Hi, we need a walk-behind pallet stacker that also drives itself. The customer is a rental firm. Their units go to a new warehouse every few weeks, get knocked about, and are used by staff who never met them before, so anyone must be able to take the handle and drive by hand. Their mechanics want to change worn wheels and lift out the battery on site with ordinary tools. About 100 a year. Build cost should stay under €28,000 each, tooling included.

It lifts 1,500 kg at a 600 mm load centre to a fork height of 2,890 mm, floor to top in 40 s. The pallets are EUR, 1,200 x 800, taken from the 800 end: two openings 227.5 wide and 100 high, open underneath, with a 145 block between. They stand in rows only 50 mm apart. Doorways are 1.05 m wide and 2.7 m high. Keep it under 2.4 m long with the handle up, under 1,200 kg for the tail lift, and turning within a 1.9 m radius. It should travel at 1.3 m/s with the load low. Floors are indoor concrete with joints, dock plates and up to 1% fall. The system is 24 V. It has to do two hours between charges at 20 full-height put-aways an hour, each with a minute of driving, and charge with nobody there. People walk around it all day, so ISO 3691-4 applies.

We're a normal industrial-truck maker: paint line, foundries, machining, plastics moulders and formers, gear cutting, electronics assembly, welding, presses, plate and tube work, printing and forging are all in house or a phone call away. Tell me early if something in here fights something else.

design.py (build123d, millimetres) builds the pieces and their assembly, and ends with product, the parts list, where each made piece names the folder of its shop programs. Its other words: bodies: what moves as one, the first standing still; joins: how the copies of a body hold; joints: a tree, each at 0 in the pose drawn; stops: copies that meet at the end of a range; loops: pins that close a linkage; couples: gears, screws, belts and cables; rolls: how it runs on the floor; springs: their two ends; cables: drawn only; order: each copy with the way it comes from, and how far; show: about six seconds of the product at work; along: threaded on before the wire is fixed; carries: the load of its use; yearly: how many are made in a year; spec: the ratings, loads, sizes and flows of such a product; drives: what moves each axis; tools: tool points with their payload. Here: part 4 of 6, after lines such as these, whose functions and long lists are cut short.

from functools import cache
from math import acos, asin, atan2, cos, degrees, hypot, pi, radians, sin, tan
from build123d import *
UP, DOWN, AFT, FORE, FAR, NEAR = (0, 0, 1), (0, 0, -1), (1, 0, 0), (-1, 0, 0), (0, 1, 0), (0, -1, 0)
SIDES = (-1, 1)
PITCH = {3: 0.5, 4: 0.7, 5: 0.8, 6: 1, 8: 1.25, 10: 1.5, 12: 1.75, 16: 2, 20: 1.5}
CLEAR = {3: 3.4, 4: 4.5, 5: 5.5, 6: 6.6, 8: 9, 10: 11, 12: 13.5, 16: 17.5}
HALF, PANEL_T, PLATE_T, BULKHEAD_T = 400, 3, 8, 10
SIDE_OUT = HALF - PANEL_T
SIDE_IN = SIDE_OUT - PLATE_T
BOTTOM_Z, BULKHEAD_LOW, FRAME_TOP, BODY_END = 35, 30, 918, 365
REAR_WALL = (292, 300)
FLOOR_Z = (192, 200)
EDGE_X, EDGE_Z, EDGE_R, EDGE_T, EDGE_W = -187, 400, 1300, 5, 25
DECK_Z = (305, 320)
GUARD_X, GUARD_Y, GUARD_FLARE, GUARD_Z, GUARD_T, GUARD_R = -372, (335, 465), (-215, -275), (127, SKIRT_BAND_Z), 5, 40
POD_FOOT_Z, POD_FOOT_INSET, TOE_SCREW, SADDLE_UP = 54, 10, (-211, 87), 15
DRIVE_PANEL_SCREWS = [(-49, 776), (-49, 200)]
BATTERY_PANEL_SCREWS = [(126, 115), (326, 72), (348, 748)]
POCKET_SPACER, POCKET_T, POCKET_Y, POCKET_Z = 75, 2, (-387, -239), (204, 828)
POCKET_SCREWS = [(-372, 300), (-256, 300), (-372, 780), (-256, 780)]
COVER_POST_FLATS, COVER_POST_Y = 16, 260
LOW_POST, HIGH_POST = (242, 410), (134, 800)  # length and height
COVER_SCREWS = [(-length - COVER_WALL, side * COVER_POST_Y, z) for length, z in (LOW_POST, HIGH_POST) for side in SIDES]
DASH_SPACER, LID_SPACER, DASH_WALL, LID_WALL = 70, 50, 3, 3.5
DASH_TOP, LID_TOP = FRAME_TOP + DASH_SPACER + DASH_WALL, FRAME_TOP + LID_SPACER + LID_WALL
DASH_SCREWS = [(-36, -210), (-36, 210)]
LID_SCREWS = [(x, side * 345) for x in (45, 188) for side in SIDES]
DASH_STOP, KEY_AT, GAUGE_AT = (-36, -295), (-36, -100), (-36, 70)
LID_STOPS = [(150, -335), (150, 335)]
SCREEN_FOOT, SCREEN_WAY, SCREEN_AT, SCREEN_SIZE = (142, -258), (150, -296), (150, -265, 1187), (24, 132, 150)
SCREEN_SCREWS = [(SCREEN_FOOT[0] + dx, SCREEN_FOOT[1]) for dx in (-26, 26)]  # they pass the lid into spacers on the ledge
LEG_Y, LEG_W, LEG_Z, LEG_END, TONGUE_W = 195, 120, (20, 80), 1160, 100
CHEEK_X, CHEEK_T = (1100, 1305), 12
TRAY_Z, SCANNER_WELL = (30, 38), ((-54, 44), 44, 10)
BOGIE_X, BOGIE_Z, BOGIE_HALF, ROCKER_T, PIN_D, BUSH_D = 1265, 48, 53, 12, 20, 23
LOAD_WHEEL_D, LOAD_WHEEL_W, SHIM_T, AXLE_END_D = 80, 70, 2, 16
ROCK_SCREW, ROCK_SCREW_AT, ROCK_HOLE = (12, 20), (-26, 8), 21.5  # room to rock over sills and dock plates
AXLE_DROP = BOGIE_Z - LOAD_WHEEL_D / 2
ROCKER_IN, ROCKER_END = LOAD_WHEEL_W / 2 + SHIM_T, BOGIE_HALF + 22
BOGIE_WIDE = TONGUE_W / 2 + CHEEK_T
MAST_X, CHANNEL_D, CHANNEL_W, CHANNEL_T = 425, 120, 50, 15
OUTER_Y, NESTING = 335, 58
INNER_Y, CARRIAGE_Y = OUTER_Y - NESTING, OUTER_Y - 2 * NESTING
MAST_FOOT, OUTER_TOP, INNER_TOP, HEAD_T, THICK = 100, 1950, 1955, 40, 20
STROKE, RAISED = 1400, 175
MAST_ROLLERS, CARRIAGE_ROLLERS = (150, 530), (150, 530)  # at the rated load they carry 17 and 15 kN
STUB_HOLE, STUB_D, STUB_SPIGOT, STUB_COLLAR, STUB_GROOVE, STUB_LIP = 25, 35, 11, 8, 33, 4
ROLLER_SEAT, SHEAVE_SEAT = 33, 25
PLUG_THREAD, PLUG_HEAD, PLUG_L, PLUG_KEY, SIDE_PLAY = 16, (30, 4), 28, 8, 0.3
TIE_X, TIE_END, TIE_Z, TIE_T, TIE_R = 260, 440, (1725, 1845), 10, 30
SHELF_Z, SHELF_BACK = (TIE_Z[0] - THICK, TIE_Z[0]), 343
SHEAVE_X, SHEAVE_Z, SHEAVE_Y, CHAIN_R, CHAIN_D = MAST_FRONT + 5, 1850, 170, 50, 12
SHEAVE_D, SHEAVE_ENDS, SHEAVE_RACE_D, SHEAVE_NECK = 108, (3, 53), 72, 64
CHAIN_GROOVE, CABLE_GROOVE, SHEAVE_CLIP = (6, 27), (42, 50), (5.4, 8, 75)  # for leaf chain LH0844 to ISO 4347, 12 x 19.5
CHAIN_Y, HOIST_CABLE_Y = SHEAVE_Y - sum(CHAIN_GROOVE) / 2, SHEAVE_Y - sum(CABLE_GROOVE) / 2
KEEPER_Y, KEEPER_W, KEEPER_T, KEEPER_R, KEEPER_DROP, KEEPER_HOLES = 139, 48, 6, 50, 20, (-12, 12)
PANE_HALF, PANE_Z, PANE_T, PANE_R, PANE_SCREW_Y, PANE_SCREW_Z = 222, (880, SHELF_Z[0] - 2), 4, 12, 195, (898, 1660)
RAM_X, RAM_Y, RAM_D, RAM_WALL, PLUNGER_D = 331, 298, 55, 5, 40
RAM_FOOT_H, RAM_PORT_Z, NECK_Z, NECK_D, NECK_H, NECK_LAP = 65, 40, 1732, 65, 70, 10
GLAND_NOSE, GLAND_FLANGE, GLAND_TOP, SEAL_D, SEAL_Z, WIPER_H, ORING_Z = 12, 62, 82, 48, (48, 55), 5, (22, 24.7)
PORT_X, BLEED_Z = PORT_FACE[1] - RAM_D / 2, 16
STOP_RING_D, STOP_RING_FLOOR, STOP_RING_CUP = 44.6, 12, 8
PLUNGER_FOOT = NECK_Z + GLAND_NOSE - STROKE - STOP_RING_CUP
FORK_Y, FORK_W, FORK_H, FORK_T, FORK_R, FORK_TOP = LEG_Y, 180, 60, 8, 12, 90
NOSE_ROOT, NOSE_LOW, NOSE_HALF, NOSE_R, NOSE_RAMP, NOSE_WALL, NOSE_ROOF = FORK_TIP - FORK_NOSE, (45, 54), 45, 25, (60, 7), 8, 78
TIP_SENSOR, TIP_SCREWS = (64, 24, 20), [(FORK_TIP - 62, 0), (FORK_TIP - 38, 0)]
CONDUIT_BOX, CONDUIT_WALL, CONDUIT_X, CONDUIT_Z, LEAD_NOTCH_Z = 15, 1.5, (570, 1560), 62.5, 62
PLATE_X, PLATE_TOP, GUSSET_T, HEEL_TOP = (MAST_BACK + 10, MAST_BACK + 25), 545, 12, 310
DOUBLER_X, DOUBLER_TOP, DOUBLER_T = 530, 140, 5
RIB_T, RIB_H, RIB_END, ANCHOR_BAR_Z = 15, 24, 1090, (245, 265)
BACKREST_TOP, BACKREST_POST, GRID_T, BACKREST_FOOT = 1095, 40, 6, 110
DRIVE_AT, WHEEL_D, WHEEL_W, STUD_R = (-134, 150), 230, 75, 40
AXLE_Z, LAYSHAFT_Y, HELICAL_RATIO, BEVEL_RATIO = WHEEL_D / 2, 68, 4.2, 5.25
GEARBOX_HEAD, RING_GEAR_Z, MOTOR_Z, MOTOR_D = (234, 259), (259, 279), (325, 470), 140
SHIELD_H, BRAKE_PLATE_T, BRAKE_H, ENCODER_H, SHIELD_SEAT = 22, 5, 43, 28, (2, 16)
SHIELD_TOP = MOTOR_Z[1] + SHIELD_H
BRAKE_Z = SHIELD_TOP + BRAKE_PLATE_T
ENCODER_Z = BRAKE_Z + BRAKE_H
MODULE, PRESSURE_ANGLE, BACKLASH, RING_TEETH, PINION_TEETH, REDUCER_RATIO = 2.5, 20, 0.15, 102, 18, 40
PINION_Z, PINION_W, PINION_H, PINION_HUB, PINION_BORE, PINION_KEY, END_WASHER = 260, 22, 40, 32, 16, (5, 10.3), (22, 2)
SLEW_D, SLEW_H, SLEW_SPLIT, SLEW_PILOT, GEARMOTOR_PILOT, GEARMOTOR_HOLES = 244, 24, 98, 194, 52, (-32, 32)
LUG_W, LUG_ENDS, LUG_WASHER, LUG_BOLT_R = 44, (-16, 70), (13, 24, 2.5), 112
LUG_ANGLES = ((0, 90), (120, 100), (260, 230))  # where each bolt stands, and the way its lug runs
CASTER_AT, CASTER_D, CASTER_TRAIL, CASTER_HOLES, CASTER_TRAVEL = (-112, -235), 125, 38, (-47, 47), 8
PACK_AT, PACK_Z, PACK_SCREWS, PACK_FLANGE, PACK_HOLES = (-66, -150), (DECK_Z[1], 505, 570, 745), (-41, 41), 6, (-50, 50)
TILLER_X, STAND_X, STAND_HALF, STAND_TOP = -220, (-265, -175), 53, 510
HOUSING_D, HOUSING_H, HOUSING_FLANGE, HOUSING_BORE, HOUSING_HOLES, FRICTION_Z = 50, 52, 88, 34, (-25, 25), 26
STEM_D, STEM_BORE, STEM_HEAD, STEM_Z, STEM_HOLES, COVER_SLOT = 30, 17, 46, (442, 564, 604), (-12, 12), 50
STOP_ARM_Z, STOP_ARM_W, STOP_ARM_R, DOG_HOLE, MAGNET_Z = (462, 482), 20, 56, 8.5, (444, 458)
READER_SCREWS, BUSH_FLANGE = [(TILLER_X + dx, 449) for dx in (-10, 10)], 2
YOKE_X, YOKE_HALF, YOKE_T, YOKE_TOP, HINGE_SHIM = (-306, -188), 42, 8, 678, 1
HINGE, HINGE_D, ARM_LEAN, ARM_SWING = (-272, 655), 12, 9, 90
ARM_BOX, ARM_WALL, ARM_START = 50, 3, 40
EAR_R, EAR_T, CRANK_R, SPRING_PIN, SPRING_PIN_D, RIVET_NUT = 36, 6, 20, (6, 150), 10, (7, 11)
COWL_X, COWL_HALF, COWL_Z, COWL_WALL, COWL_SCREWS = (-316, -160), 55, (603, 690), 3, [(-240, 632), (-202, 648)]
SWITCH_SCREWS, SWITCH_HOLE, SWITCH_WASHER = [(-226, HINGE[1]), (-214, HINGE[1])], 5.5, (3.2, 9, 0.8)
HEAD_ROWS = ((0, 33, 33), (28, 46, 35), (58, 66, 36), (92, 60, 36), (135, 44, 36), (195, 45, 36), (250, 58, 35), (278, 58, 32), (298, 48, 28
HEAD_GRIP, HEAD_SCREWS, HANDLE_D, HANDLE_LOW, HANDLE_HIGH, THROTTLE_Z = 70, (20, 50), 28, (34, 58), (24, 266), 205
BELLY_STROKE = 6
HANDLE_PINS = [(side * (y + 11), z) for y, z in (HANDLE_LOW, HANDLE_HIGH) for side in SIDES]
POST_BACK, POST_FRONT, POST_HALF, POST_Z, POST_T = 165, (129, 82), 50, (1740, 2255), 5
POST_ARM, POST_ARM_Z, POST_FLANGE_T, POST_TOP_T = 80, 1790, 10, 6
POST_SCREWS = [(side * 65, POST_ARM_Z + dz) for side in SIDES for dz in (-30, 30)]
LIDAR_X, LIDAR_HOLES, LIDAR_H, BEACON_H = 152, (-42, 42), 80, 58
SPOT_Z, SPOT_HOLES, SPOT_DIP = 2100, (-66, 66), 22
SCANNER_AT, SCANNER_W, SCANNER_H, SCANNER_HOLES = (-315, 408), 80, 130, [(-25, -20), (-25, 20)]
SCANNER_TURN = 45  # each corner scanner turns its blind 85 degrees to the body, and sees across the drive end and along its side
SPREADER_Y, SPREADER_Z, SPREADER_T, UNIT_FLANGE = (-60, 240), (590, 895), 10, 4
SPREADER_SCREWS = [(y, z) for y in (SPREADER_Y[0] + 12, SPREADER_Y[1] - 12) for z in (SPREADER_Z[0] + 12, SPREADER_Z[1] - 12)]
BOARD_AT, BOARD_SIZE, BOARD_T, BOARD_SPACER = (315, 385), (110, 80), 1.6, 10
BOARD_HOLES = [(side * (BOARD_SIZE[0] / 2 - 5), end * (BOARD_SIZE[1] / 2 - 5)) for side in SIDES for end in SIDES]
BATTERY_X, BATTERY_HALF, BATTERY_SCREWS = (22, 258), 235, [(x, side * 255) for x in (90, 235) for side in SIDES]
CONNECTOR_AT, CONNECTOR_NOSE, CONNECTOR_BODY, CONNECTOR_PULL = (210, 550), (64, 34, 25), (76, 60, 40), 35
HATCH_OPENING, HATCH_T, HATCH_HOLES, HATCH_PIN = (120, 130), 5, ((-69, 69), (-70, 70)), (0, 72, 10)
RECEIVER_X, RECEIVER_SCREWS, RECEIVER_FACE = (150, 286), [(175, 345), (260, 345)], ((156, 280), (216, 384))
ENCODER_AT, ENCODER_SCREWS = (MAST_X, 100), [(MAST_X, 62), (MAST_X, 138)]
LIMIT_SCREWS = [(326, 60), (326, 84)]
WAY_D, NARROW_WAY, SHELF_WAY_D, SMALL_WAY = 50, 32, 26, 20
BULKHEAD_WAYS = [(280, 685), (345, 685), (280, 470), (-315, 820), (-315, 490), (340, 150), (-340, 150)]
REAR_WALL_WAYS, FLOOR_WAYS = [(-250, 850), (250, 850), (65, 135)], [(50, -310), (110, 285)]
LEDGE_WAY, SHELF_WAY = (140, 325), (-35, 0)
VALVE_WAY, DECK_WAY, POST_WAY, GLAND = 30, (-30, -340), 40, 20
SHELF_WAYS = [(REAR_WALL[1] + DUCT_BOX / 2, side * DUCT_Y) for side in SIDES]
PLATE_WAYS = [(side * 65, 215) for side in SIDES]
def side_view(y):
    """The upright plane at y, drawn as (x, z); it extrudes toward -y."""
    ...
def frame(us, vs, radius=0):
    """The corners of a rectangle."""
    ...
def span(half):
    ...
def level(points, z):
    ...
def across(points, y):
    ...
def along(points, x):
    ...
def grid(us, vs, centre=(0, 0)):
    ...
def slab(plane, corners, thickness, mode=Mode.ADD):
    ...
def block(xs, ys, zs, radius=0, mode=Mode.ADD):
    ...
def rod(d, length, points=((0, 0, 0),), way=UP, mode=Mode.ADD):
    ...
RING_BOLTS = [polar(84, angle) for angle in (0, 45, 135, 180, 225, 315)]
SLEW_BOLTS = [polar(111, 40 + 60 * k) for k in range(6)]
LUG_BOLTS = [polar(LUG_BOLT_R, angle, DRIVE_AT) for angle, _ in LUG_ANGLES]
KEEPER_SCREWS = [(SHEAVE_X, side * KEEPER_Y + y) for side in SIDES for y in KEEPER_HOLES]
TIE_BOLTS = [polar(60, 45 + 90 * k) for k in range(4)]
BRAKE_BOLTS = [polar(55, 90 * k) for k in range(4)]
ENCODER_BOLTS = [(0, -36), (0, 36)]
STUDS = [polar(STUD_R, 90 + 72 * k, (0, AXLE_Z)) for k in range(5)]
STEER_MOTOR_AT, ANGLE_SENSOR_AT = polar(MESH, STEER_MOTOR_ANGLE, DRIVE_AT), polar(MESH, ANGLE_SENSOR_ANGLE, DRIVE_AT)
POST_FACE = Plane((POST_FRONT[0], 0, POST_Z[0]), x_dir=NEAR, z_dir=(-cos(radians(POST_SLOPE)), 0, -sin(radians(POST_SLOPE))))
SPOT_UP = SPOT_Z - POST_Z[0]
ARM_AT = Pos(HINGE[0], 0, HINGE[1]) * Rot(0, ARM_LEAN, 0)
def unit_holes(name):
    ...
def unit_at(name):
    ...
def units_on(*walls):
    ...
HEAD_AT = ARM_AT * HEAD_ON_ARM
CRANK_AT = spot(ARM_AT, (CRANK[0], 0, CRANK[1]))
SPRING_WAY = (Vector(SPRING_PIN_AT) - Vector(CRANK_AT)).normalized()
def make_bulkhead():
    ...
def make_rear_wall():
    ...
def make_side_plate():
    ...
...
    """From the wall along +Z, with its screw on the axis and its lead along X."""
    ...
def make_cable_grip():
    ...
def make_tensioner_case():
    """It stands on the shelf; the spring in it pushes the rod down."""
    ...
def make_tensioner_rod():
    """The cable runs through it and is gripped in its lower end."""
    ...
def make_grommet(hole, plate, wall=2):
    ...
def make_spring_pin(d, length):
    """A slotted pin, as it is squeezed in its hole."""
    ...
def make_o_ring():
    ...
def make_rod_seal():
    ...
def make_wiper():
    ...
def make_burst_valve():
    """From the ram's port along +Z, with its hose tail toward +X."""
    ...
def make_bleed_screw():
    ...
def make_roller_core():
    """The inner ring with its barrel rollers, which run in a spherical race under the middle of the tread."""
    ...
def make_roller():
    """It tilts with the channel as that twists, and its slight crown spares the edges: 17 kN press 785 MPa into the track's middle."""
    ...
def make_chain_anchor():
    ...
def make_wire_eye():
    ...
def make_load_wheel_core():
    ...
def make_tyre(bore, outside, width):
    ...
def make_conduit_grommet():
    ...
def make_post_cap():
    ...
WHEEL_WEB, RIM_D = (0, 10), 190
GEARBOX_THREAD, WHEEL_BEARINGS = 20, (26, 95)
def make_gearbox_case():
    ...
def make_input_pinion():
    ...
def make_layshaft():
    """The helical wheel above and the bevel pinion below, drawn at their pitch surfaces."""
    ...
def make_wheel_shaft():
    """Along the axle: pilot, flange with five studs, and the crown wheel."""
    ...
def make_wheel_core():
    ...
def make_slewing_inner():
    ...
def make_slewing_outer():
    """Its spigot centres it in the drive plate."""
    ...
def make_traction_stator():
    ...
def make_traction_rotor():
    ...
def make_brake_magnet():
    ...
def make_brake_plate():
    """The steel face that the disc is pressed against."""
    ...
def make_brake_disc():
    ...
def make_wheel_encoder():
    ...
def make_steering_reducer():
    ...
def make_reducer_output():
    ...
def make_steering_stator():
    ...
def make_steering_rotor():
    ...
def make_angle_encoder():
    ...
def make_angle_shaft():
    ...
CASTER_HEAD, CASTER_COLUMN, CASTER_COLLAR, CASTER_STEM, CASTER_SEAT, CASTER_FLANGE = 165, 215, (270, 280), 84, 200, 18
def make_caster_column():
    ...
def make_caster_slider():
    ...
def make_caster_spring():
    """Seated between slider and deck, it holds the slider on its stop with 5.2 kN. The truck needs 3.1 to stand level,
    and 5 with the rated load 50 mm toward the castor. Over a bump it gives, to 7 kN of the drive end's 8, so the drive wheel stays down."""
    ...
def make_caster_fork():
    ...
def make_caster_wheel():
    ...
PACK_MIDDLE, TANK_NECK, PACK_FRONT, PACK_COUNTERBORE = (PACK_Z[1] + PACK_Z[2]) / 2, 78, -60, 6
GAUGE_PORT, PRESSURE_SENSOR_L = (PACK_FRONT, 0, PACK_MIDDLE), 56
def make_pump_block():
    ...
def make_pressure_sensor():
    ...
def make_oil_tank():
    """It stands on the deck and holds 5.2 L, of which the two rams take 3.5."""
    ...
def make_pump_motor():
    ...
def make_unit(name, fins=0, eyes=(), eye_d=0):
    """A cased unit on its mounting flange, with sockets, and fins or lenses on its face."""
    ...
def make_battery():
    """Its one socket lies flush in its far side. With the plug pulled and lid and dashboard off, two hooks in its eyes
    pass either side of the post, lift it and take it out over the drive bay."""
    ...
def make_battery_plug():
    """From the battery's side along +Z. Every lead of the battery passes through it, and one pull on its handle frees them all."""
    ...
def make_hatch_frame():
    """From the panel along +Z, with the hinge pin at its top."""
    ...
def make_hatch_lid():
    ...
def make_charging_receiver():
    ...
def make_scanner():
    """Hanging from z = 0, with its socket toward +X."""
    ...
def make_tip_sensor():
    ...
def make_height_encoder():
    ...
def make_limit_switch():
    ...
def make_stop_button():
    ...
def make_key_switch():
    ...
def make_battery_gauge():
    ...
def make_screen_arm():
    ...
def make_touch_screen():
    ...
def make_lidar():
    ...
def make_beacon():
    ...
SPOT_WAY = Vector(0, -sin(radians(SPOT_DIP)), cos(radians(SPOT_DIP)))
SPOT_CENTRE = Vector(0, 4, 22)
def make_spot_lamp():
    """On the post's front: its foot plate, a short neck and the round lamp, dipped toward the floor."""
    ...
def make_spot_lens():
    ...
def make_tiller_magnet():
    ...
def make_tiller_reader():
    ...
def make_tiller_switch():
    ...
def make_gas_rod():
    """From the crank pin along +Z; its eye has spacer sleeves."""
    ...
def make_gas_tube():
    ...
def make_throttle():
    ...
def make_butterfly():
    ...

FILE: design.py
def make_belly_switch():
    with BuildPart() as switch:
        block(span(BELLY_STEM[0]), span(BELLY_STEM[1]), (-30, 0))
        block(span(BELLY_STEM[0] + 4), span(BELLY_STEM[1]), (-24, -16))
        block(span(6.05), span(10.05), (-16, 0), 2, Mode.SUBTRACT)
        block(span(9), span(13), (-19 - BELLY_STROKE, -16), 2, Mode.SUBTRACT)
    return switch.part


def make_belly_button():
    with BuildPart() as button:
        block(span(6), span(10), (-16, BELLY_STROKE + 2), 2)
        block(span(8.5), span(12.5), (-19, -16), 2)
        slab(side_view(34), [(-28, BELLY_STROKE + 1, 4), (28, BELLY_STROKE + 1, 4), (22, 48, 18), (-22, 48, 18)], 68)
    return button.part


def make_keypad():
    with BuildPart() as keypad:
        slab(Plane.YZ.offset(33), frame(span(KEYPAD[0]), KEYPAD[1], 3), 5)
        rod(13, 8, along(grid((-10, 10), (-15, 15), (0, sum(KEYPAD[1]) / 2)), 33), AFT)
    return keypad.part


# ---------------------------------------------------------------- where the copies stand

def seat(point, way=UP, x_way=None):
    return Plane(point, x_dir=x_way, z_dir=way).location


def seats(points, way=UP, place=Pos()):
    return [place * seat(point, way) for point in points]


HOME, FLIP, TURN = Pos(), Rot(180, 0, 0), Rot(0, 0, 180)
INNER_AT, CARRIAGE_AT = Pos(0, 0, RAISED), Pos(0, 0, 2 * RAISED)
DRIVE = Pos(*DRIVE_AT)
AXLE = DRIVE * seat((0, 0, AXLE_Z), FAR, AFT)
GEARMOTORS = [Pos(*STEER_MOTOR_AT), Pos(*ANGLE_SENSOR_AT)]
HALF_TOOTH = Rot(0, 0, 180 / PINION_TEETH)
PINIONS = [place * HALF_TOOTH * Pos(0, 0, PINION_Z) for place in GEARMOTORS]
LUGS = [Pos(*bolt, DECK_Z[1]) * Rot(0, 0, way) for bolt, (_, way) in zip(LUG_BOLTS, LUG_ANGLES)]
LEGS = [Pos(0, side * LEG_Y) for side in SIDES]
BOGIES = [leg * Pos(BOGIE_X, 0, BOGIE_Z) for leg in LEGS]
ROCKERS = [bogie * Pos(0, side * (ROCKER_IN + ROCKER_T / 2)) for bogie in BOGIES for side in SIDES]
LOAD_WHEELS = [bogie * seat((end * BOGIE_HALF, 0, -AXLE_DROP), FAR) for bogie in BOGIES for end in SIDES]
WHEEL_RACES = [wheel * Pos(0, 0, z) for wheel in LOAD_WHEELS for z in (-LOAD_WHEEL_W / 2, LOAD_WHEEL_W / 2 - 14)]
MAST_STUBS = [INNER_AT * seat((MAST_X, side * INNER_Y, z), (0, side, 0)) for side in SIDES for z in MAST_ROLLERS]
CARRIAGE_STUBS = [CARRIAGE_AT * seat((MAST_X, side * CARRIAGE_Y, z), (0, side, 0)) for side in SIDES for z in CARRIAGE_ROLLERS]
SHEAVE_STUBS = [INNER_AT * seat((SHEAVE_X, side * SHEAVE_Y, SHEAVE_Z), (0, -side, 0)) for side in SIDES]
STUBS = MAST_STUBS + CARRIAGE_STUBS
CLIP_SEATS = [stub * Pos(0, 0, end + 0.05) for stubs, end in ((STUBS, ROLLER_SEAT), (SHEAVE_STUBS, SHEAVE_SEAT)) for stub in stubs]

RAMS = [Pos(RAM_X, side * RAM_Y) for side in SIDES]
NECKS = [ram * Pos(0, 0, NECK_Z) for ram in RAMS]
ANCHORS = [Pos(SHEAVE_X - CHAIN_R, side * CHAIN_Y, SHELF_Z[1]) for side in SIDES] + [CARRIAGE_AT * Pos(SHEAVE_X + CHAIN_R, side * CHAIN_Y, ANCHOR_BAR_Z[1]) for side in SIDES]
TENSIONERS = [Pos(SHEAVE_X - CHAIN_R, side * HOIST_CABLE_Y, SHELF_Z[1]) for side in SIDES]
GRIPS = [CARRIAGE_AT * Pos(SHEAVE_X + CHAIN_R, side * HOIST_CABLE_Y, ANCHOR_BAR_Z[1]) for side in SIDES]
FORKS = [CARRIAGE_AT * Pos(0, side * FORK_Y) for side in SIDES]
CONDUITS = [fork * seat((0, -side * CONDUIT_Y, CONDUIT_Z), AFT, FAR) for fork, side in zip(FORKS, SIDES)]
BACKREST_POSTS = [CARRIAGE_AT * Pos(PLATE_X[0] + BACKREST_POST / 2, side * (OUTER_Y - BACKREST_POST / 2)) for side in SIDES]
CORNER_SCANNERS = [Pos(SCANNER_AT[0], side * SCANNER_AT[1], GUARD_Z[1] - GUARD_T) * Rot(0, 0, -SCANNER_TURN * side) for side in SIDES]
FORK_SCANNER = Pos(MAST_X, 0, TRAY_Z[1]) * Rot(0, 180, 0)
CONNECTOR, HATCH = (seat(*across([CONNECTOR_AT], y), FAR, FORE) for y in (BATTERY_HALF, HALF))
PACK, CASTER, STEM = Pos(*PACK_AT), Pos(*CASTER_AT), Pos(TILLER_X, 0, STEM_Z[1])
BOARD = seat((BULKHEAD_T + BOARD_SPACER, *BOARD_AT), AFT, FAR)
SPOT = POST_FACE.location * Pos(0, SPOT_UP)
BELLY = HEAD_AT * Pos(0, 0, HEAD_ROWS[-1][0])
GAS_SPRING = seat(CRANK_AT, SPRING_WAY, Vector(FAR).cross(SPRING_WAY))
TILLER_PINS = [seat((x, -YOKE_HALF, z), FAR) for x, z in (HINGE, CRANK_AT[::2])]
HINGE_SHIMS = [TILLER_PINS[0] * Pos(0, 0, z) for z in (YOKE_T + 0.1, 2 * YOKE_HALF - YOKE_T - HINGE_SHIM - 0.1)] + [pin * Pos(0, 0, 2 * YOKE_HALF + 0.1) for pin in TILLER_PINS]
DASH_BUTTONS = [Pos(*place, DASH_TOP) for place in (DASH_STOP, KEY_AT, GAUGE_AT)]
TOP_WAYS = [SHELF_WAY, *[(LEDGE_WAY[0], side * LEDGE_WAY[1]) for side in SIDES]]
SLEEVES = [seat((TILLER_X, 0, STEM_Z[2] + YOKE_T), DOWN), seat((POST_BACK, 0, RADIO_WAY[0]), FORE), seat((*SCREEN_WAY, LID_TOP), DOWN)]
LID_BUTTONS = [Pos(*place, LID_TOP) for place in LID_STOPS]


def pair(z):
    """A flat piece on the near side, turned over, and on the far side."""
    return [Pos(0, 0, z) * FLIP, Pos(0, 0, z)]


def unit_seats(*names, place=HOME):
    return [place * unit_at(name) * Pos(u, v, UNIT_FLANGE) for name in names for u, v in unit_holes(name)]


def panel_seats(holes):
    return [place for side in SIDES for place in seats(across(holes, side * HALF), (0, side, 0))]


BAY_UNITS, POCKET_UNITS, WALL_UNITS = units_on(0), units_on(BULKHEAD_T), units_on(*REAR_WALL)
CONTROLLERS, CARRIAGE_UNITS = units_on(-SPREADER_T), units_on(PLATE_X[1])
SCREWS = {
    "Scanner screw": (CAP, 5, 16, [place * Pos(x, y, GUARD_T) for place in CORNER_SCANNERS for x, y in SCANNER_HOLES]),
    "Fork scanner screw": (CAP, 5, 16, [FORK_SCANNER * Pos(x, y, PLATE_T) for x, y in SCANNER_HOLES]),
    "Height encoder screw": (CAP, 5, 16, seats(level(ENCODER_SCREWS, MAST_FOOT + UNIT_FLANGE))),
    "Limit switch screw": (CAP, 4, 30, seats(level(LIMIT_SCREWS, SHELF_Z[1]))),
    "Bogie set screw": ("ISO4026", 6, 20, [bogie * Pos(0, side * (TONGUE_W + CHEEK_T) / 2, PIN_D / 2 - 0.025 + 20) for bogie in BOGIES for side in SIDES]),
    "Rock screw": (DOG_POINT, *ROCK_SCREW, [bogie * seat(*across([ROCK_SCREW_AT], side * (TONGUE_W / 2 + ROCK_SCREW[1] - DOG_L)), (0, side, 0)) for bogie in BOGIES for side in SIDES]),
    "Axle set screw": ("ISO4026", 6, 12, [rocker * seat((end * (BOGIE_HALF + AXLE_END_R + 12), 0, -AXLE_DROP), (end, 0, 0)) for rocker in ROCKERS for end in SIDES]),
    "Plug lock screw": ("ISO4026", PLUG_THREAD, 20, [stub * seat((0, 0, PLUG_Z - PLUG_L - 20), DOWN) for stub in STUBS]),
    "Tip sensor screw": (CAP, 4, 25, [p for fork in FORKS for p in seats(level(TIP_SCREWS, NOSE_ROOF - TIP_SENSOR[2]), DOWN, fork)]),
    "Saddle screw": (BUTTON, 6, 16, [seat(*across([TOE_SCREW], side * SIDE_OUT), (0, side, 0)) for side in SIDES]),
    "Caster stud": ("ROD", 10, 70, seats(level(grid(CASTER_HOLES, CASTER_HOLES), DECK_Z[1] - 1), UP, CASTER)),  # long enough for the nuts to draw the spring in
    "Lug bolt": (CAP, 12, 35, [lug * Pos(0, 0, THICK + LUG_WASHER[2]) for lug in LUGS]),
    "Ring bolt": (CAP, 8, 60, seats(level(RING_BOLTS, RING_GEAR_Z[1] + SLEW_H), place=DRIVE)),
    "Slewing bolt": (CAP, 8, 35, seats(level(SLEW_BOLTS, DECK_Z[1]), place=DRIVE)),
    "Tie bolt": (CAP, 8, 180, seats(level(TIE_BOLTS, SHIELD_TOP - SHIELD_COUNTERBORE[1]), place=DRIVE)),
    "Brake screw": (CAP, 6, 60, seats(level(BRAKE_BOLTS, ENCODER_Z), place=DRIVE)),
    "Encoder screw": (CAP, 3, 10, seats(level(ENCODER_BOLTS, ENCODER_Z + 2), place=DRIVE)),
    "Gearmotor screw": (CAP, 6, 20, [p for place in GEARMOTORS for p in seats(level(grid(GEARMOTOR_HOLES, GEARMOTOR_HOLES), DECK_Z[1] + 10), place=place)]),
    "Pinion screw": (CAP, 6, 16, [place * seat((0, 0, -END_WASHER[1]), DOWN) for place in PINIONS]),
    "Ram screw": (CAP, 12, 35, [ram * seat((0, 0, LEG_Z[1]), DOWN) for ram in RAMS]),
    "Stop ring screw": (CAP, 12, 35, [INNER_AT * ram * seat((0, 0, PLUNGER_FOOT - STOP_RING_FLOOR), DOWN) for ram in RAMS]),
    "Head screw": (CAP, 12, 60, [INNER_AT * ram * Pos(0, 0, INNER_TOP) for ram in RAMS]),
    "Keeper screw": (CAP, 6, 45, seats(level(KEEPER_SCREWS, INNER_TOP), place=INNER_AT)),
    "Guard screw": (FLANGED, 6, 12, seats(along(grid(span(PANE_SCREW_Y), PANE_SCREW_Z), REAR_WALL[1] + PANE_T), AFT)),
    "Pack screw": (CAP, 10, 130, seats([(PACK_FRONT + PACK_COUNTERBORE, y, PACK_MIDDLE) for y in PACK_SCREWS], FORE, PACK)),
    "Flange screw": (CAP, 6, 20, seats(level(grid(PACK_HOLES, PACK_HOLES), PACK_Z[2] + PACK_FLANGE), UP, PACK)),
    "Controller screw": (CAP, 5, 12, unit_seats(*CONTROLLERS)),
    "Controller panel screw": (CAP, 6, 20, seats(along(SPREADER_SCREWS, -SPREADER_T), FORE)),
    "Unit screw": (CAP, 5, 12, unit_seats(*BAY_UNITS, *POCKET_UNITS, *WALL_UNITS)),
    "Carriage unit screw": (CAP, 5, 16, unit_seats(*CARRIAGE_UNITS, place=CARRIAGE_AT)),
    "Board screw": (CAP, 3, 8, seats(level(BOARD_HOLES, BOARD_T), place=BOARD)),
    "Pocket screw": (BUTTON, 6, 10, seats(along(POCKET_SCREWS, BULKHEAD_T + POCKET_SPACER + POCKET_T), AFT)),
    "Receiver screw": (CAP, 6, 12, seats(level(RECEIVER_SCREWS, FLOOR_Z[1] + 5))),
    "Battery screw": (CAP, 8, 12, seats(level(BATTERY_SCREWS, FRAME_TOP + 4))),
    "Post bolt": (CAP, 10, 20, seats(along(POST_SCREWS, TIE_X - POST_FLANGE_T), FORE)),
    "Lidar screw": (CAP, 5, 12, seats(level(grid(LIDAR_HOLES, (-35, 35), (LIDAR_X, 0)), POST_Z[1] + POST_TOP_T + 6))),
    "Post unit screw": (BUTTON, 5, 10, unit_seats("Radio") + [SPOT * Pos(0, v, 3) for v in SPOT_HOLES]),
    "Housing screw": (CAP, 6, 16, seats(level(grid(HOUSING_HOLES, HOUSING_HOLES, (TILLER_X, 0)), STAND_TOP + PLATE_T))),
    "Stop arm screw": (DOG_POINT, 12, 20, [STEM * seat((0, side * (STEM_D / 2 - 0.025 + 20 - DOG_L), DOG_Z), (0, side, 0)) for side in SIDES]),
    "Friction screw": (PADDED, 8, 12, [seat((TILLER_X - STEM_D / 2 + 0.025 - 12, 0, STAND_TOP + FRICTION_Z), FORE)]),
    "Magnet set screw": ("ISO4026", 4, 6, [seat((TILLER_X - STEM_D / 2 + 0.025 - 6, 0, sum(MAGNET_Z) / 2), FORE)]),
    "Reader screw": (CAP, 4, 16, seats(across(READER_SCREWS, -STAND_HALF), NEAR)),
    "Yoke screw": (CAP, 6, 20, seats(level(grid(STEM_HOLES, STEM_HOLES, (TILLER_X, 0)), STEM_Z[2] + YOKE_T))),
    "Switch screw": (CAP, 3, 16, seats(across(SWITCH_SCREWS, -YOKE_HALF - SWITCH_WASHER[2]), NEAR)),
    "Cowl screw": (BUTTON, 5, 16, [p for side in SIDES for p in seats(across(COWL_SCREWS, side * (YOKE_HALF + 10)), (0, side, 0))]),
    "Handle screw": ("TAPPING", 4.2, 45, seats(along(HANDLE_PINS, HEAD_SEAT), AFT, HEAD_AT)),
    "Shell screw": (BUTTON, 5, 16, seats([(ARM_BOX / 2 + 6, 0, z) for z in HEAD_SCREWS], AFT, HEAD_AT)),
    "Panel screw": (BUTTON, 6, 10, panel_seats(DRIVE_PANEL_SCREWS + BATTERY_PANEL_SCREWS)),
    "Hatch screw": (BUTTON, 5, 10, seats(level(grid(*HATCH_HOLES), HATCH_T), place=HATCH)),
    "Cover screw": (FLANGED, 6, 16, seats(COVER_SCREWS, FORE)),
    "Dash screw": (FLANGED, 6, 16, seats(level(DASH_SCREWS, DASH_TOP))),
    "Lid screw": (FLANGED, 6, 16, seats(level(LID_SCREWS, LID_TOP))),
    "Screen screw": (BUTTON, 6, 20, seats(level(SCREEN_SCREWS, LID_TOP + 5))),
}


def placed(places, piece):
    return [place * piece for place in places]


def screws(name):
    return placed(SCREWS[name][3], make_screw(*SCREWS[name][:3]))


if __name__ == "__main__":
    assembly = Compound(children=[
        HOME * make_bulkhead(),  # Bulkhead-1
        HOME * make_rear_wall(),  # Rear wall-1
        *placed([Pos(0, -SIDE_IN), Pos(0, SIDE_OUT)], make_side_plate()),  # Side plate
        HOME * make_battery_floor(),  # Battery floor-1
        *placed(pair(FRAME_TOP - PLATE_T / 2), make_ledge()),  # Ledge
        HOME * make_dash_shelf(),  # Dash shelf-1
        HOME * make_skirt(),  # Skirt-1
        HOME * make_deck(),  # Deck-1
        *placed(LUGS, make_drive_lug()),  # Drive lug
        *placed([lug * Pos(0, 0, THICK) for lug in LUGS], make_ring(*LUG_WASHER)),  # Lug washer
        HOME * make_drive_plate(),  # Drive plate-1
        *placed([Pos(0, side * (HALF - EDGE_W / 2)) for side in SIDES], make_edge_strip()),  # Edge strip
        *placed(pair(sum(GUARD_Z) / 2), make_scanner_guard()),  # Scanner guard
        *placed(pair(GUARD_Z[1] - GUARD_T / 2), make_scanner_roof()),  # Scanner roof
        *placed(pair(POD_FOOT_Z), make_scanner_foot()),  # Scanner foot
        *placed([Pos(0, side * (STAND_HALF - PLATE_T / 2)) for side in SIDES], make_stand_side()),  # Stand side
        HOME * make_stand_top(),  # Stand top-1
        *placed(seats(along(grid(span(COVER_POST_Y), LOW_POST[1:]), 0), FORE), make_long_cover_post()),  # Long cover post
        *placed(seats(along(grid(span(COVER_POST_Y), HIGH_POST[1:]), 0), FORE), make_short_cover_post()),  # Short cover post
        *placed([leg * turn for leg, turn in zip(LEGS, pair(sum(LEG_Z) / 2))], make_leg()),  # Leg
        *placed([leg * Pos(0, side * (TONGUE_W + CHEEK_T) / 2) for leg in LEGS for side in SIDES], make_leg_cheek()),  # Leg cheek
        HOME * make_foot_plate(),  # Foot plate-1
        HOME * make_scanner_tray(),  # Scanner tray-1
        *placed([Pos(MAST_X, -OUTER_Y), Pos(MAST_X, OUTER_Y) * TURN], make_outer_upright()),  # Outer upright
        *placed(pair(FRAME_TOP - PLATE_T / 2), make_mast_stay()),  # Mast stay
        HOME * make_mast_tie(),  # Mast tie-1
        HOME * make_anchor_shelf(),  # Anchor shelf-1
        *placed([Pos(sum(REAR_WALL) / 2) * turn for turn in (TURN, HOME)], make_guard_tab()),  # Guard tab
        *placed([Pos(*way) for way in SHELF_WAYS], make_cable_duct()),  # Cable duct
        *placed([Pos(0, side * (OUTER_Y - CHANNEL_W / 2)) for side in SIDES], make_upright_strap()),  # Upright strap
        HOME * make_mast_guard(),  # Mast guard-1
        *placed([INNER_AT * Pos(MAST_X, -INNER_Y), INNER_AT * Pos(MAST_X, INNER_Y) * TURN], make_inner_upright()),  # Inner upright
        INNER_AT * make_mast_head(),  # Mast head-1
        INNER_AT * make_foot_tie(),  # Foot tie-1
        *placed([INNER_AT * Pos(SHEAVE_X, side * (SHEAVE_Y + THICK / 2), SHEAVE_Z) for side in SIDES], make_sheave_bracket()),  # Sheave bracket
        *placed([INNER_AT * Pos(SHEAVE_X, side * KEEPER_Y, SHEAVE_Z) for side in SIDES], make_chain_keeper()),  # Chain keeper
        *placed(STUBS, make_stub_axle()),  # Stub axle
        *placed(SHEAVE_STUBS, make_sheave_stub()),  # Sheave stub
        *placed(CLIP_SEATS, make_clip(STUB_GROOVE, 42, 1.5, 4)),  # Stub circlip
        *placed(STUBS, make_roller_core()),  # Roller core
        *placed(STUBS, make_roller()),  # Roller
        *placed([stub * Pos(0, 0, PLUG_Z) for stub in STUBS], make_thrust_plug()),  # Thrust plug
        *placed(SHEAVE_STUBS, make_sheave()),  # Sheave
        *placed([stub * Pos(0, 0, STUB_COLLAR) for stub in SHEAVE_STUBS], make_race(STUB_D, SHEAVE_RACE_D, 17, True)),  # Sheave bearing inner
        *placed([stub * Pos(0, 0, STUB_COLLAR) for stub in SHEAVE_STUBS], make_race(STUB_D, SHEAVE_RACE_D, 17, False)),  # Sheave bearing outer
        *placed([stub * Pos(0, 0, SHEAVE_CLIP[0] + 0.05) for stub in SHEAVE_STUBS], make_clip(65, SHEAVE_CLIP[2], 2.5, 14)),  # Sheave circlip
        *placed(ANCHORS, make_chain_anchor()),  # Chain anchor
        *placed([anchor * Pos(0, 0, -THICK) * FLIP for anchor in ANCHORS], make_nut(16, 24, 14.8)),  # Anchor nut
        *placed(ANCHORS, make_nut(16, 24, 8)),  # Anchor lock nut
        *placed(TENSIONERS, make_tensioner_case()),  # Tensioner case
        *placed(TENSIONERS, make_tensioner_rod()),  # Tensioner rod
        *placed(GRIPS, make_cable_grip()),  # Cable grip
        *placed([ram * Pos(0, 0, MAST_FOOT) for ram in RAMS], make_ram_foot()),  # Ram foot
        *placed([ram * Pos(0, 0, MAST_FOOT + RAM_FOOT_H) for ram in RAMS], make_ram_tube()),  # Ram tube
        *placed(NECKS, make_ram_neck()),  # Ram neck
        *placed(NECKS, make_gland()),  # Gland
        *placed([neck * Pos(0, 0, sum(ORING_Z) / 2) for neck in NECKS], make_o_ring()),  # Gland ring
        *placed([neck * Pos(0, 0, SEAL_Z[0] + 0.6) for neck in NECKS], make_rod_seal()),  # Rod seal
        *placed([neck * Pos(0, 0, GLAND_TOP - WIPER_H) for neck in NECKS], make_wiper()),  # Wiper
        *placed([INNER_AT * ram * Pos(0, 0, PLUNGER_FOOT) for ram in RAMS], make_plunger()),  # Plunger
        *placed([INNER_AT * ram * Pos(0, 0, PLUNGER_FOOT) for ram in RAMS], make_stop_ring()),  # Stop ring
        *placed([seat((RAM_X + PORT_X, side * RAM_Y, MAST_FOOT + RAM_PORT_Z), FORE, (0, -side, 0)) for side in SIDES], make_burst_valve()),  # Burst valve
        *placed([neck * seat((-NECK_D / 2, 0, BLEED_Z), FORE) for neck in NECKS], make_bleed_screw()),  # Bleed screw
        CARRIAGE_AT * make_carriage_plate(),  # Carriage plate-1
        *placed([CARRIAGE_AT * Pos(0, side * (CARRIAGE_Y - THICK / 2)) for side in SIDES], make_roller_plate()),  # Roller plate
        CARRIAGE_AT * make_anchor_bar(),  # Anchor bar-1
        CARRIAGE_AT * Pos(*ENCODER_AT, ANCHOR_BAR_Z[0]) * FLIP * make_wire_eye(),  # Wire eye-1
        *placed(FORKS, make_fork()),  # Fork
        *placed(FORKS, make_fork_nose()),  # Fork nose
        *placed(CONDUITS, make_fork_conduit()),  # Fork conduit
        *placed([conduit * Pos(0, 0, x) * turn for conduit in CONDUITS for x, turn in zip(CONDUIT_X, (FLIP, HOME))], make_conduit_grommet()),  # Conduit grommet
        *placed(FORKS, make_tip_sensor()),  # Tip sensor
        *placed([fork * Pos(0, side * (FORK_W / 2 - FORK_T - RIB_T / 2)) for fork in FORKS for side in SIDES], make_fork_rib()),  # Fork rib
        *placed([fork * Pos(0, side * (FORK_W + GUSSET_T) / 2) for fork in FORKS for side in SIDES], make_fork_gusset()),  # Fork gusset
        *placed([fork * Pos(0, side * (FORK_W / 2 + GUSSET_T + DOUBLER_T / 2)) for fork, side in zip(FORKS, SIDES)], make_heel_doubler()),  # Heel doubler
        *placed(FORKS, make_fork_heel()),  # Fork heel
        *placed(BACKREST_POSTS, make_backrest_post()),  # Backrest post
        *placed([CARRIAGE_AT * Pos(0, side * (OUTER_Y - BACKREST_POST / 2)) for side in SIDES], make_backrest_foot()),  # Backrest foot
        *placed([post * Pos(0, 0, BACKREST_TOP) for post in BACKREST_POSTS], make_post_cap()),  # Post cap
        CARRIAGE_AT * make_backrest_grid(),  # Backrest grid-1
        *placed(ROCKERS, make_rocker()),  # Rocker
        *placed([bogie * seat((0, side * ROCKER_IN, 0), (0, side, 0)) for bogie in BOGIES for side in SIDES], make_bush(PIN_D, BUSH_D, ROCKER_T)),  # Rocker bush
        *placed(LOAD_WHEELS, make_wheel_axle()),  # Wheel axle
        *placed([wheel * Pos(0, 0, z) for wheel in LOAD_WHEELS for z in (-ROCKER_IN, LOAD_WHEEL_W / 2)], make_ring(PIN_D + 0.1, 28, SHIM_T)),  # Wheel shim
        *placed(WHEEL_RACES, make_race(20, 47, 14, True)),  # Wheel bearing inner
        *placed(WHEEL_RACES, make_race(20, 47, 14, False)),  # Wheel bearing outer
        *placed(LOAD_WHEELS, make_load_wheel_core()),  # Load wheel
        *placed(LOAD_WHEELS, make_tyre(58, LOAD_WHEEL_D, LOAD_WHEEL_W)),  # Load tyre
        *placed([bogie * seat((0, side * BOGIE_WIDE, 0), (0, -side, 0)) for bogie, side in zip(BOGIES, SIDES)], make_bogie_pin()),  # Bogie pin
        CASTER * make_caster_column(),  # Caster column-1
        *placed(seats(level(grid(CASTER_HOLES, CASTER_HOLES), DECK_Z[0] - CASTER_FLANGE), DOWN, CASTER), make_nut(10, 16, 8.4)),  # Caster nut
        CASTER * make_caster_slider(),  # Caster slider-1
        CASTER * Pos(0, 0, CASTER_SEAT) * make_caster_spring(),  # Caster spring-1
        CASTER * make_caster_fork(),  # Caster fork-1
        CASTER * seat((CASTER_TRAIL, 0, CASTER_D / 2), FAR) * make_caster_wheel(),  # Caster wheel-1
        DRIVE * make_gearbox_case(),  # Gearbox case-1
        DRIVE * make_input_pinion(),  # Input pinion-1
        DRIVE * Pos(0, LAYSHAFT_Y) * make_layshaft(),  # Layshaft-1
        AXLE * make_wheel_shaft(),  # Wheel shaft-1
        *placed([AXLE * Pos(0, 0, y) for y in WHEEL_BEARINGS], make_ring(35.06, 62, 17)),  # Taper roller bearing
        *placed([DRIVE * Pos(0, LAYSHAFT_Y, z) for z in (AXLE_Z + 80.05, 225)], make_ring(20.06, 42, 12)),  # Layshaft bearing
        DRIVE * Pos(0, 0, MOTOR_Z[0] - 20) * make_ring(25.06, 52, 15),  # Input bearing-1
        AXLE * make_wheel_core(),  # Drive wheel-1
        AXLE * make_tyre(RIM_D, WHEEL_D, WHEEL_W),  # Drive tyre-1
        *placed(seats(across(STUDS, WHEEL_WEB[0]), NEAR, DRIVE), make_nut(12, 18, 12, 26)),  # Wheel nut
        DRIVE * Pos(0, 0, RING_GEAR_Z[0]) * make_ring_gear(),  # Ring gear-1
        DRIVE * Pos(0, 0, RING_GEAR_Z[1]) * make_slewing_inner(),  # Slewing inner-1
        DRIVE * Pos(0, 0, RING_GEAR_Z[1]) * make_slewing_outer(),  # Slewing outer-1
        DRIVE * make_traction_stator(),  # Traction stator-1

        DRIVE * make_traction_rotor(),  # Traction rotor-1
        DRIVE * Pos(0, 0, MOTOR_Z[1]) * make_end_shield(),  # End shield-1
        DRIVE * Pos(0, 0, MOTOR_Z[1] + SHIELD_SEAT[0]) * make_race(20, 47, 14, True),  # Motor bearing inner-1
        DRIVE * Pos(0, 0, MOTOR_Z[1] + SHIELD_SEAT[0]) * make_race(20, 47, 14, False),  # Motor bearing outer-1
        DRIVE * Pos(0, 0, SHIELD_TOP) * make_brake_plate(),  # Brake plate-1
        DRIVE * Pos(0, 0, BRAKE_Z) * make_brake_magnet(),  # Brake magnet-1
        DRIVE * Pos(0, 0, BRAKE_Z) * make_brake_disc(),  # Brake disc-1
        DRIVE * Pos(0, 0, ENCODER_Z) * make_wheel_encoder(),  # Wheel encoder-1
        DRIVE * Pos(0, 0, ENCODER_Z + 1) * make_clip(10, 20, 22, 1),  # Encoder hub-1
        GEARMOTORS[0] * make_steering_reducer(),  # Steering reducer-1
        GEARMOTORS[0] * HALF_TOOTH * make_reducer_output(),  # Reducer output-1
        GEARMOTORS[0] * make_steering_stator(),  # Steering stator-1
        GEARMOTORS[0] * make_steering_rotor(),  # Steering rotor-1
        GEARMOTORS[1] * make_angle_encoder(),  # Angle encoder-1
        GEARMOTORS[1] * HALF_TOOTH * make_angle_shaft(),  # Angle shaft-1
        *placed(PINIONS, make_pinion()),  # Pinion
        *placed([place * FLIP for place in PINIONS], make_ring(CLEAR[6], *END_WASHER)),  # Pinion washer
        PACK * make_pump_block(),  # Pump block-1
        PACK * make_oil_tank(),  # Oil tank-1
        PACK * make_pump_motor(),  # Pump motor-1
        PACK * seat(GAUGE_PORT, FORE) * make_pressure_sensor(),  # Pressure sensor-1
        HOME * make_controller_panel(),  # Controller panel-1
        unit_at("Traction controller") * make_unit("Traction controller"),  # Traction controller-1
        unit_at("Steering controller") * make_unit("Steering controller"),  # Steering controller-1
        unit_at("Pump controller") * make_unit("Pump controller"),  # Pump controller-1
        unit_at("Main fuse") * make_unit("Main fuse", eyes=[(0, 0)], eye_d=16),  # Main fuse-1
        unit_at("Contactor") * make_unit("Contactor"),  # Contactor-1
        unit_at("Horn") * make_unit("Horn", eyes=[(0, 0)], eye_d=68),  # Horn-1
        unit_at("Computer") * make_unit("Computer", fins=10),  # Computer-1
        unit_at("Ethernet switch") * make_unit("Ethernet switch"),  # Ethernet switch-1
        unit_at("Safety controller") * make_unit("Safety controller"),  # Safety controller-1
        unit_at("Converter") * make_unit("Converter", fins=8),  # Converter-1
        unit_at("Fuse block") * make_unit("Fuse block"),  # Fuse block-1
        unit_at("Hose tee") * make_unit("Hose tee"),  # Hose tee-1
        unit_at("Mast switch") * make_unit("Mast switch"),  # Mast switch-1
        unit_at("Radio") * make_unit("Radio"),  # Radio-1
        CARRIAGE_AT * unit_at("Pallet camera") * make_unit("Pallet camera", eyes=[(-30, 0), (0, 0), (30, 0)], eye_d=20),  # Pallet camera-1
        CARRIAGE_AT * unit_at("Fork box") * make_unit("Fork box"),  # Fork box-1
        CARRIAGE_AT * unit_at("Entry sensor") * make_unit("Entry sensor", eyes=[(0, -9), (0, 9)], eye_d=14),  # Entry sensor-1
        BOARD * make_interface_board(),  # Interface board-1
        *placed(seats(level(BOARD_HOLES, -BOARD_SPACER), place=BOARD), make_spacer(3, 5.5, BOARD_SPACER)),  # Board spacer
        *placed(seats(along(BULKHEAD_WAYS, 0), AFT), make_grommet(WAY_D, BULKHEAD_T, 3)),  # Bulkhead grommet
        *placed(seats(along(REAR_WALL_WAYS, REAR_WALL[0]), AFT) + seats(level(FLOOR_WAYS, FLOOR_Z[0])) + seats(level(TOP_WAYS, FRAME_TOP - PLATE_T)), make_grommet(WAY_D, PLATE_T, 3)),  # Grommet
        *placed(seats(level(SHELF_WAYS, SHELF_Z[0])), make_grommet(SHELF_WAY_D, THICK)),  # Shelf grommet
        *placed([Pos(*DECK_WAY, DECK_Z[0]), *seats(along(PLATE_WAYS, PLATE_X[0]), AFT, CARRIAGE_AT)], make_grommet(NARROW_WAY, DECK_Z[1] - DECK_Z[0])),  # Plate grommet
        seat((TIE_X, 0, POST_ARM_Z), AFT) * make_grommet(POST_WAY, TIE_T),  # Tie grommet-1
        *placed(SLEEVES, make_cable_sleeve()),  # Cable sleeve
        *placed([seat(*across([TOE_SCREW], side * SIDE_IN), (0, -side, 0), (side, 0, 0)) for side in SIDES], make_cable_saddle()),  # Cable saddle
        HOME * make_battery(),  # Battery-1
        CONNECTOR * make_battery_plug(),  # Battery plug-1
        HOME * make_charging_receiver(),  # Charging receiver-1
        *placed([*CORNER_SCANNERS, FORK_SCANNER], make_scanner()),  # Scanner
        Pos(*ENCODER_AT, MAST_FOOT) * make_height_encoder(),  # Height encoder-1
        HOME * make_limit_switch(),  # Limit switch-1
        HOME * make_post(),  # Post-1
        POST_FACE.location * make_post_front(),  # Post front-1
        seat((POST_BACK, 0, POST_ARM_Z), AFT, FAR) * make_post_arm(),  # Post arm-1
        HOME * make_post_flange(),  # Post flange-1
        HOME * make_post_top(),  # Post top-1
        Pos(LIDAR_X, 0, POST_Z[1] + POST_TOP_T) * make_lidar(),  # Lidar-1
        Pos(LIDAR_X, 0, POST_Z[1] + POST_TOP_T + LIDAR_H) * make_beacon(),  # Beacon-1
        SPOT * make_spot_lamp(),  # Spot lamp-1
        SPOT * seat(SPOT_CENTRE + SPOT_WAY * 38, SPOT_WAY) * make_spot_lens(),  # Spot lens-1
        Pos(TILLER_X, 0, STAND_TOP) * make_stem_housing(),  # Stem housing-1
        *placed([seat((TILLER_X, 0, STAND_TOP)), seat((TILLER_X, 0, STAND_TOP + HOUSING_H), DOWN)], make_bush(STEM_D, HOUSING_BORE, 16, 42, BUSH_FLANGE)),  # Stem bush
        STEM * make_stem(),  # Stem-1
        STEM * Pos(0, 0, STEM_GROOVE[1][0] + 0.05) * make_clip(STEM_GROOVE[0], 38, 1.5, 4),  # Stem circlip-1
        Pos(TILLER_X, 0, STOP_ARM_Z[0]) * make_stop_arm(),  # Stop arm-1
        Pos(TILLER_X, 0, MAGNET_Z[0]) * make_tiller_magnet(),  # Tiller magnet-1
        HOME * make_tiller_reader(),  # Tiller reader-1
        HOME * make_yoke(),  # Yoke-1
        HOME * make_tiller_switch(),  # Tiller switch-1
        *placed(seats(across(SWITCH_SCREWS, -YOKE_HALF), NEAR), make_ring(*SWITCH_WASHER)),  # Switch washer
        HOME * make_near_cowl(),  # Near cowl-1
        HOME * make_far_cowl(),  # Far cowl-1
        *placed(TILLER_PINS, make_hinge_pin()),  # Hinge pin
        *placed([pin * Pos(0, 0, PIN_GRIP + 0.02) for pin in TILLER_PINS], make_clip(HINGE_CLIP[0], 18.5, 1.1, 7.6)),  # Hinge clip
        *placed(HINGE_SHIMS, make_ring(HINGE_D + 0.1, 18, HINGE_SHIM)),  # Hinge shim
        ARM_AT * make_tiller_arm(),  # Tiller arm-1
        *placed([ARM_AT * Pos(0, side * (ARM_BOX + EAR_T) / 2) for side in SIDES], make_arm_ear()),  # Arm ear
        *placed([ARM_AT * seat((0, side * (ARM_BOX / 2 + EAR_T), 0), (0, -side, 0)) for side in SIDES], make_bush(HINGE_D, HINGE_D + 2, EAR_T, 20, 1.8)),  # Hinge bush
        ARM_AT * seat((SPRING_PIN[0], -ARM_BOX / 2, SPRING_PIN[1]), FAR) * make_spring_pin(SPRING_PIN_D, ARM_BOX),  # Spring pin-1
        GAS_SPRING * make_gas_rod(),  # Gas rod-1
        GAS_SPRING * make_gas_tube(),  # Gas tube-1
        *placed(seats([(ARM_BOX / 2, 0, z) for z in HEAD_SCREWS], FORE, HEAD_AT), make_ring(5, RIVET_NUT[0] + 0.06, RIVET_NUT[1])),  # Rivet nut
        HEAD_AT * make_front_shell(),  # Front shell-1
        HEAD_AT * make_back_shell(),  # Back shell-1
        *placed([HEAD_AT * TURN, HEAD_AT], make_handle()),  # Handle
        HEAD_AT * Pos(0, 0, THROTTLE_Z) * make_throttle(),  # Throttle-1
        HEAD_AT * Pos(0, 0, THROTTLE_Z) * make_butterfly(),  # Butterfly-1
        BELLY * make_belly_switch(),  # Belly switch-1
        BELLY * make_belly_button(),  # Belly button-1
        HEAD_AT * make_keypad(),  # Keypad-1
        HOME * make_near_drive_panel(),  # Near drive panel-1
        HOME * make_far_drive_panel(),  # Far drive panel-1
        HOME * make_near_battery_panel(),  # Near battery panel-1
        HOME * make_far_battery_panel(),  # Far battery panel-1
        HATCH * make_hatch_frame(),  # Hatch frame-1
        HATCH * make_hatch_lid(),  # Hatch lid-1
        *placed(seats(along(POCKET_SCREWS, BULKHEAD_T), AFT), make_spacer(6, 13, POCKET_SPACER)),  # Pocket spacer
        HOME * make_pocket_cover(),  # Pocket cover-1
        HOME * make_drive_cover(),  # Drive cover-1
        HOME * make_upper_cover(),  # Upper cover-1
        Rot(0, 0, -90) * make_front_plate(),  # Front plate-1
        HOME * make_dashboard(),  # Dashboard-1
        HOME * make_battery_lid(),  # Battery lid-1
        *placed(seats(level(DASH_SCREWS, FRAME_TOP)), make_spacer(6, 13, DASH_SPACER)),  # Dash spacer
        *placed(seats(level(LID_SCREWS + SCREEN_SCREWS, FRAME_TOP)), make_spacer(6, 13, LID_SPACER)),  # Lid spacer
        *placed([DASH_BUTTONS[0], *LID_BUTTONS], make_stop_button()),  # Stop button
        DASH_BUTTONS[1] * make_key_switch(),  # Key switch-1
        DASH_BUTTONS[2] * make_battery_gauge(),  # Battery gauge-1
        *placed([p * Pos(0, 0, -DASH_WALL) * FLIP for p in DASH_BUTTONS] + [p * Pos(0, 0, -LID_WALL) * FLIP for p in LID_BUTTONS], make_nut(22, 27, 6)),  # Panel nut
        Pos(*SCREEN_FOOT, LID_TOP) * make_screen_arm(),  # Screen arm-1
        Pos(*SCREEN_AT) * make_touch_screen(),  # Touch screen-1
        *screws("Scanner screw"),  # Scanner screw
        *screws("Fork scanner screw"),  # Fork scanner screw
        *screws("Height encoder screw"),  # Height encoder screw
        *screws("Limit switch screw"),  # Limit switch screw
        *screws("Bogie set screw"),  # Bogie set screw
        *screws("Rock screw"),  # Rock screw
        *screws("Axle set screw"),  # Axle set screw
        *screws("Plug lock screw"),  # Plug lock screw
        *screws("Tip sensor screw"),  # Tip sensor screw
        *screws("Saddle screw"),  # Saddle screw
        *screws("Caster stud"),  # Caster stud
        *screws("Lug bolt"),  # Lug bolt
        *screws("Ring bolt"),  # Ring bolt
        *screws("Slewing bolt"),  # Slewing bolt
        *screws("Tie bolt"),  # Tie bolt
        *screws("Brake screw"),  # Brake screw
        *screws("Encoder screw"),  # Encoder screw
        *screws("Gearmotor screw"),  # Gearmotor screw
        *screws("Pinion screw"),  # Pinion screw
        *screws("Ram screw"),  # Ram screw
        *screws("Stop ring screw"),  # Stop ring screw
        *screws("Head screw"),  # Head screw
        *screws("Keeper screw"),  # Keeper screw
        *screws("Guard screw"),  # Guard screw
        *screws("Pack screw"),  # Pack screw
        *screws("Flange screw"),  # Flange screw
        *screws("Controller screw"),  # Controller screw
        *screws("Controller panel screw"),  # Controller panel screw
        *screws("Unit screw"),  # Unit screw
        *screws("Carriage unit screw"),  # Carriage unit screw
        *screws("Board screw"),  # Board screw
        *screws("Pocket screw"),  # Pocket screw
        *screws("Receiver screw"),  # Receiver screw
        *screws("Battery screw"),  # Battery screw
        *screws("Post bolt"),  # Post bolt
        *screws("Lidar screw"),  # Lidar screw
        *screws("Post unit screw"),  # Post unit screw
        *screws("Housing screw"),  # Housing screw
        *screws("Stop arm screw"),  # Stop arm screw
        *screws("Friction screw"),  # Friction screw
        *screws("Magnet set screw"),  # Magnet set screw
        *screws("Reader screw"),  # Reader screw
        *screws("Yoke screw"),  # Yoke screw
        *screws("Switch screw"),  # Switch screw
        *screws("Cowl screw"),  # Cowl screw
        *screws("Handle screw"),  # Handle screw
        *screws("Shell screw"),  # Shell screw
        *screws("Panel screw"),  # Panel screw
        *screws("Hatch screw"),  # Hatch screw
        *screws("Cover screw"),  # Cover screw
        *screws("Dash screw"),  # Dash screw
        *screws("Lid screw"),  # Lid screw
        *screws("Screen screw"),  # Screen screw
    ])


# ---------------------------------------------------------------- the product

def each(name, *numbers):
    """Copies by name: of a screw all of them, or those with these numbers."""
    return [f"{name}-{k}" for k in numbers or range(1, len(SCREWS[name][3]) + 1)]


def first(count, name):
    return each(name, *range(1, count + 1))


def one(*names):
    return [f"{name}-1" for name in names]


def made(material, finish, *names, **more):
    return {name: {"folder": name.lower().replace(" ", "_"), "material": material, "finish": finish, **more} for name in names}


def bought(what, finish, grams, material="steel", **more):
    return {"bought": what, "finish": finish, "material": material, "grams": grams, **more}


def thread(male, d, start, way, length, pitch=None):
    return {"male": male, "d": d, "pitch": pitch or PITCH[d], "from": list(start), "to": list(Vector(start) + Vector(way) * length)}


def tapped(d, points, way, depth):
    return [thread(False, d, point, way, depth) for point in points]


def spacer(d, length):
    return bought(f"hex spacer M{d} x {length}, male and female", "zinc steel", round(d * d * length / 36), threads=[thread(True, d, (0, 0, 0), DOWN, 8), thread(False, d, (0, 0, length), DOWN, min(length - 2, 16))])


S235, S355, C45 = "mild steel S235", "structural steel S355", "steel C45"
GREY, SILVER, BLACK, IRON = "#a2a5ab paint", "#c9ccd1 paint", "#222227 paint", "#7d8087 paint"
DARK, RED, ORANGE = "#26272c plastic", "#b5231d plastic", "#c9772a plastic"
GEARBOX = "helical-bevel wheel gearbox 22:1 in oil, with bearings and seals"
TRACTION_MOTOR = "AC traction motor 24 V 1.5 kW 2750 rpm with thermistor, stator and rotor"
BRAKE, WHEEL_ENCODER = "spring-applied brake 24 V 30 W 16 N m with steel friction plate", "two-channel safety encoder 24 V with a second output, hollow shaft 10 with clamp ring"
STEERING = "brushless steering motor 24 V 0.4 kW with encoder and planetary reducer 40:1"
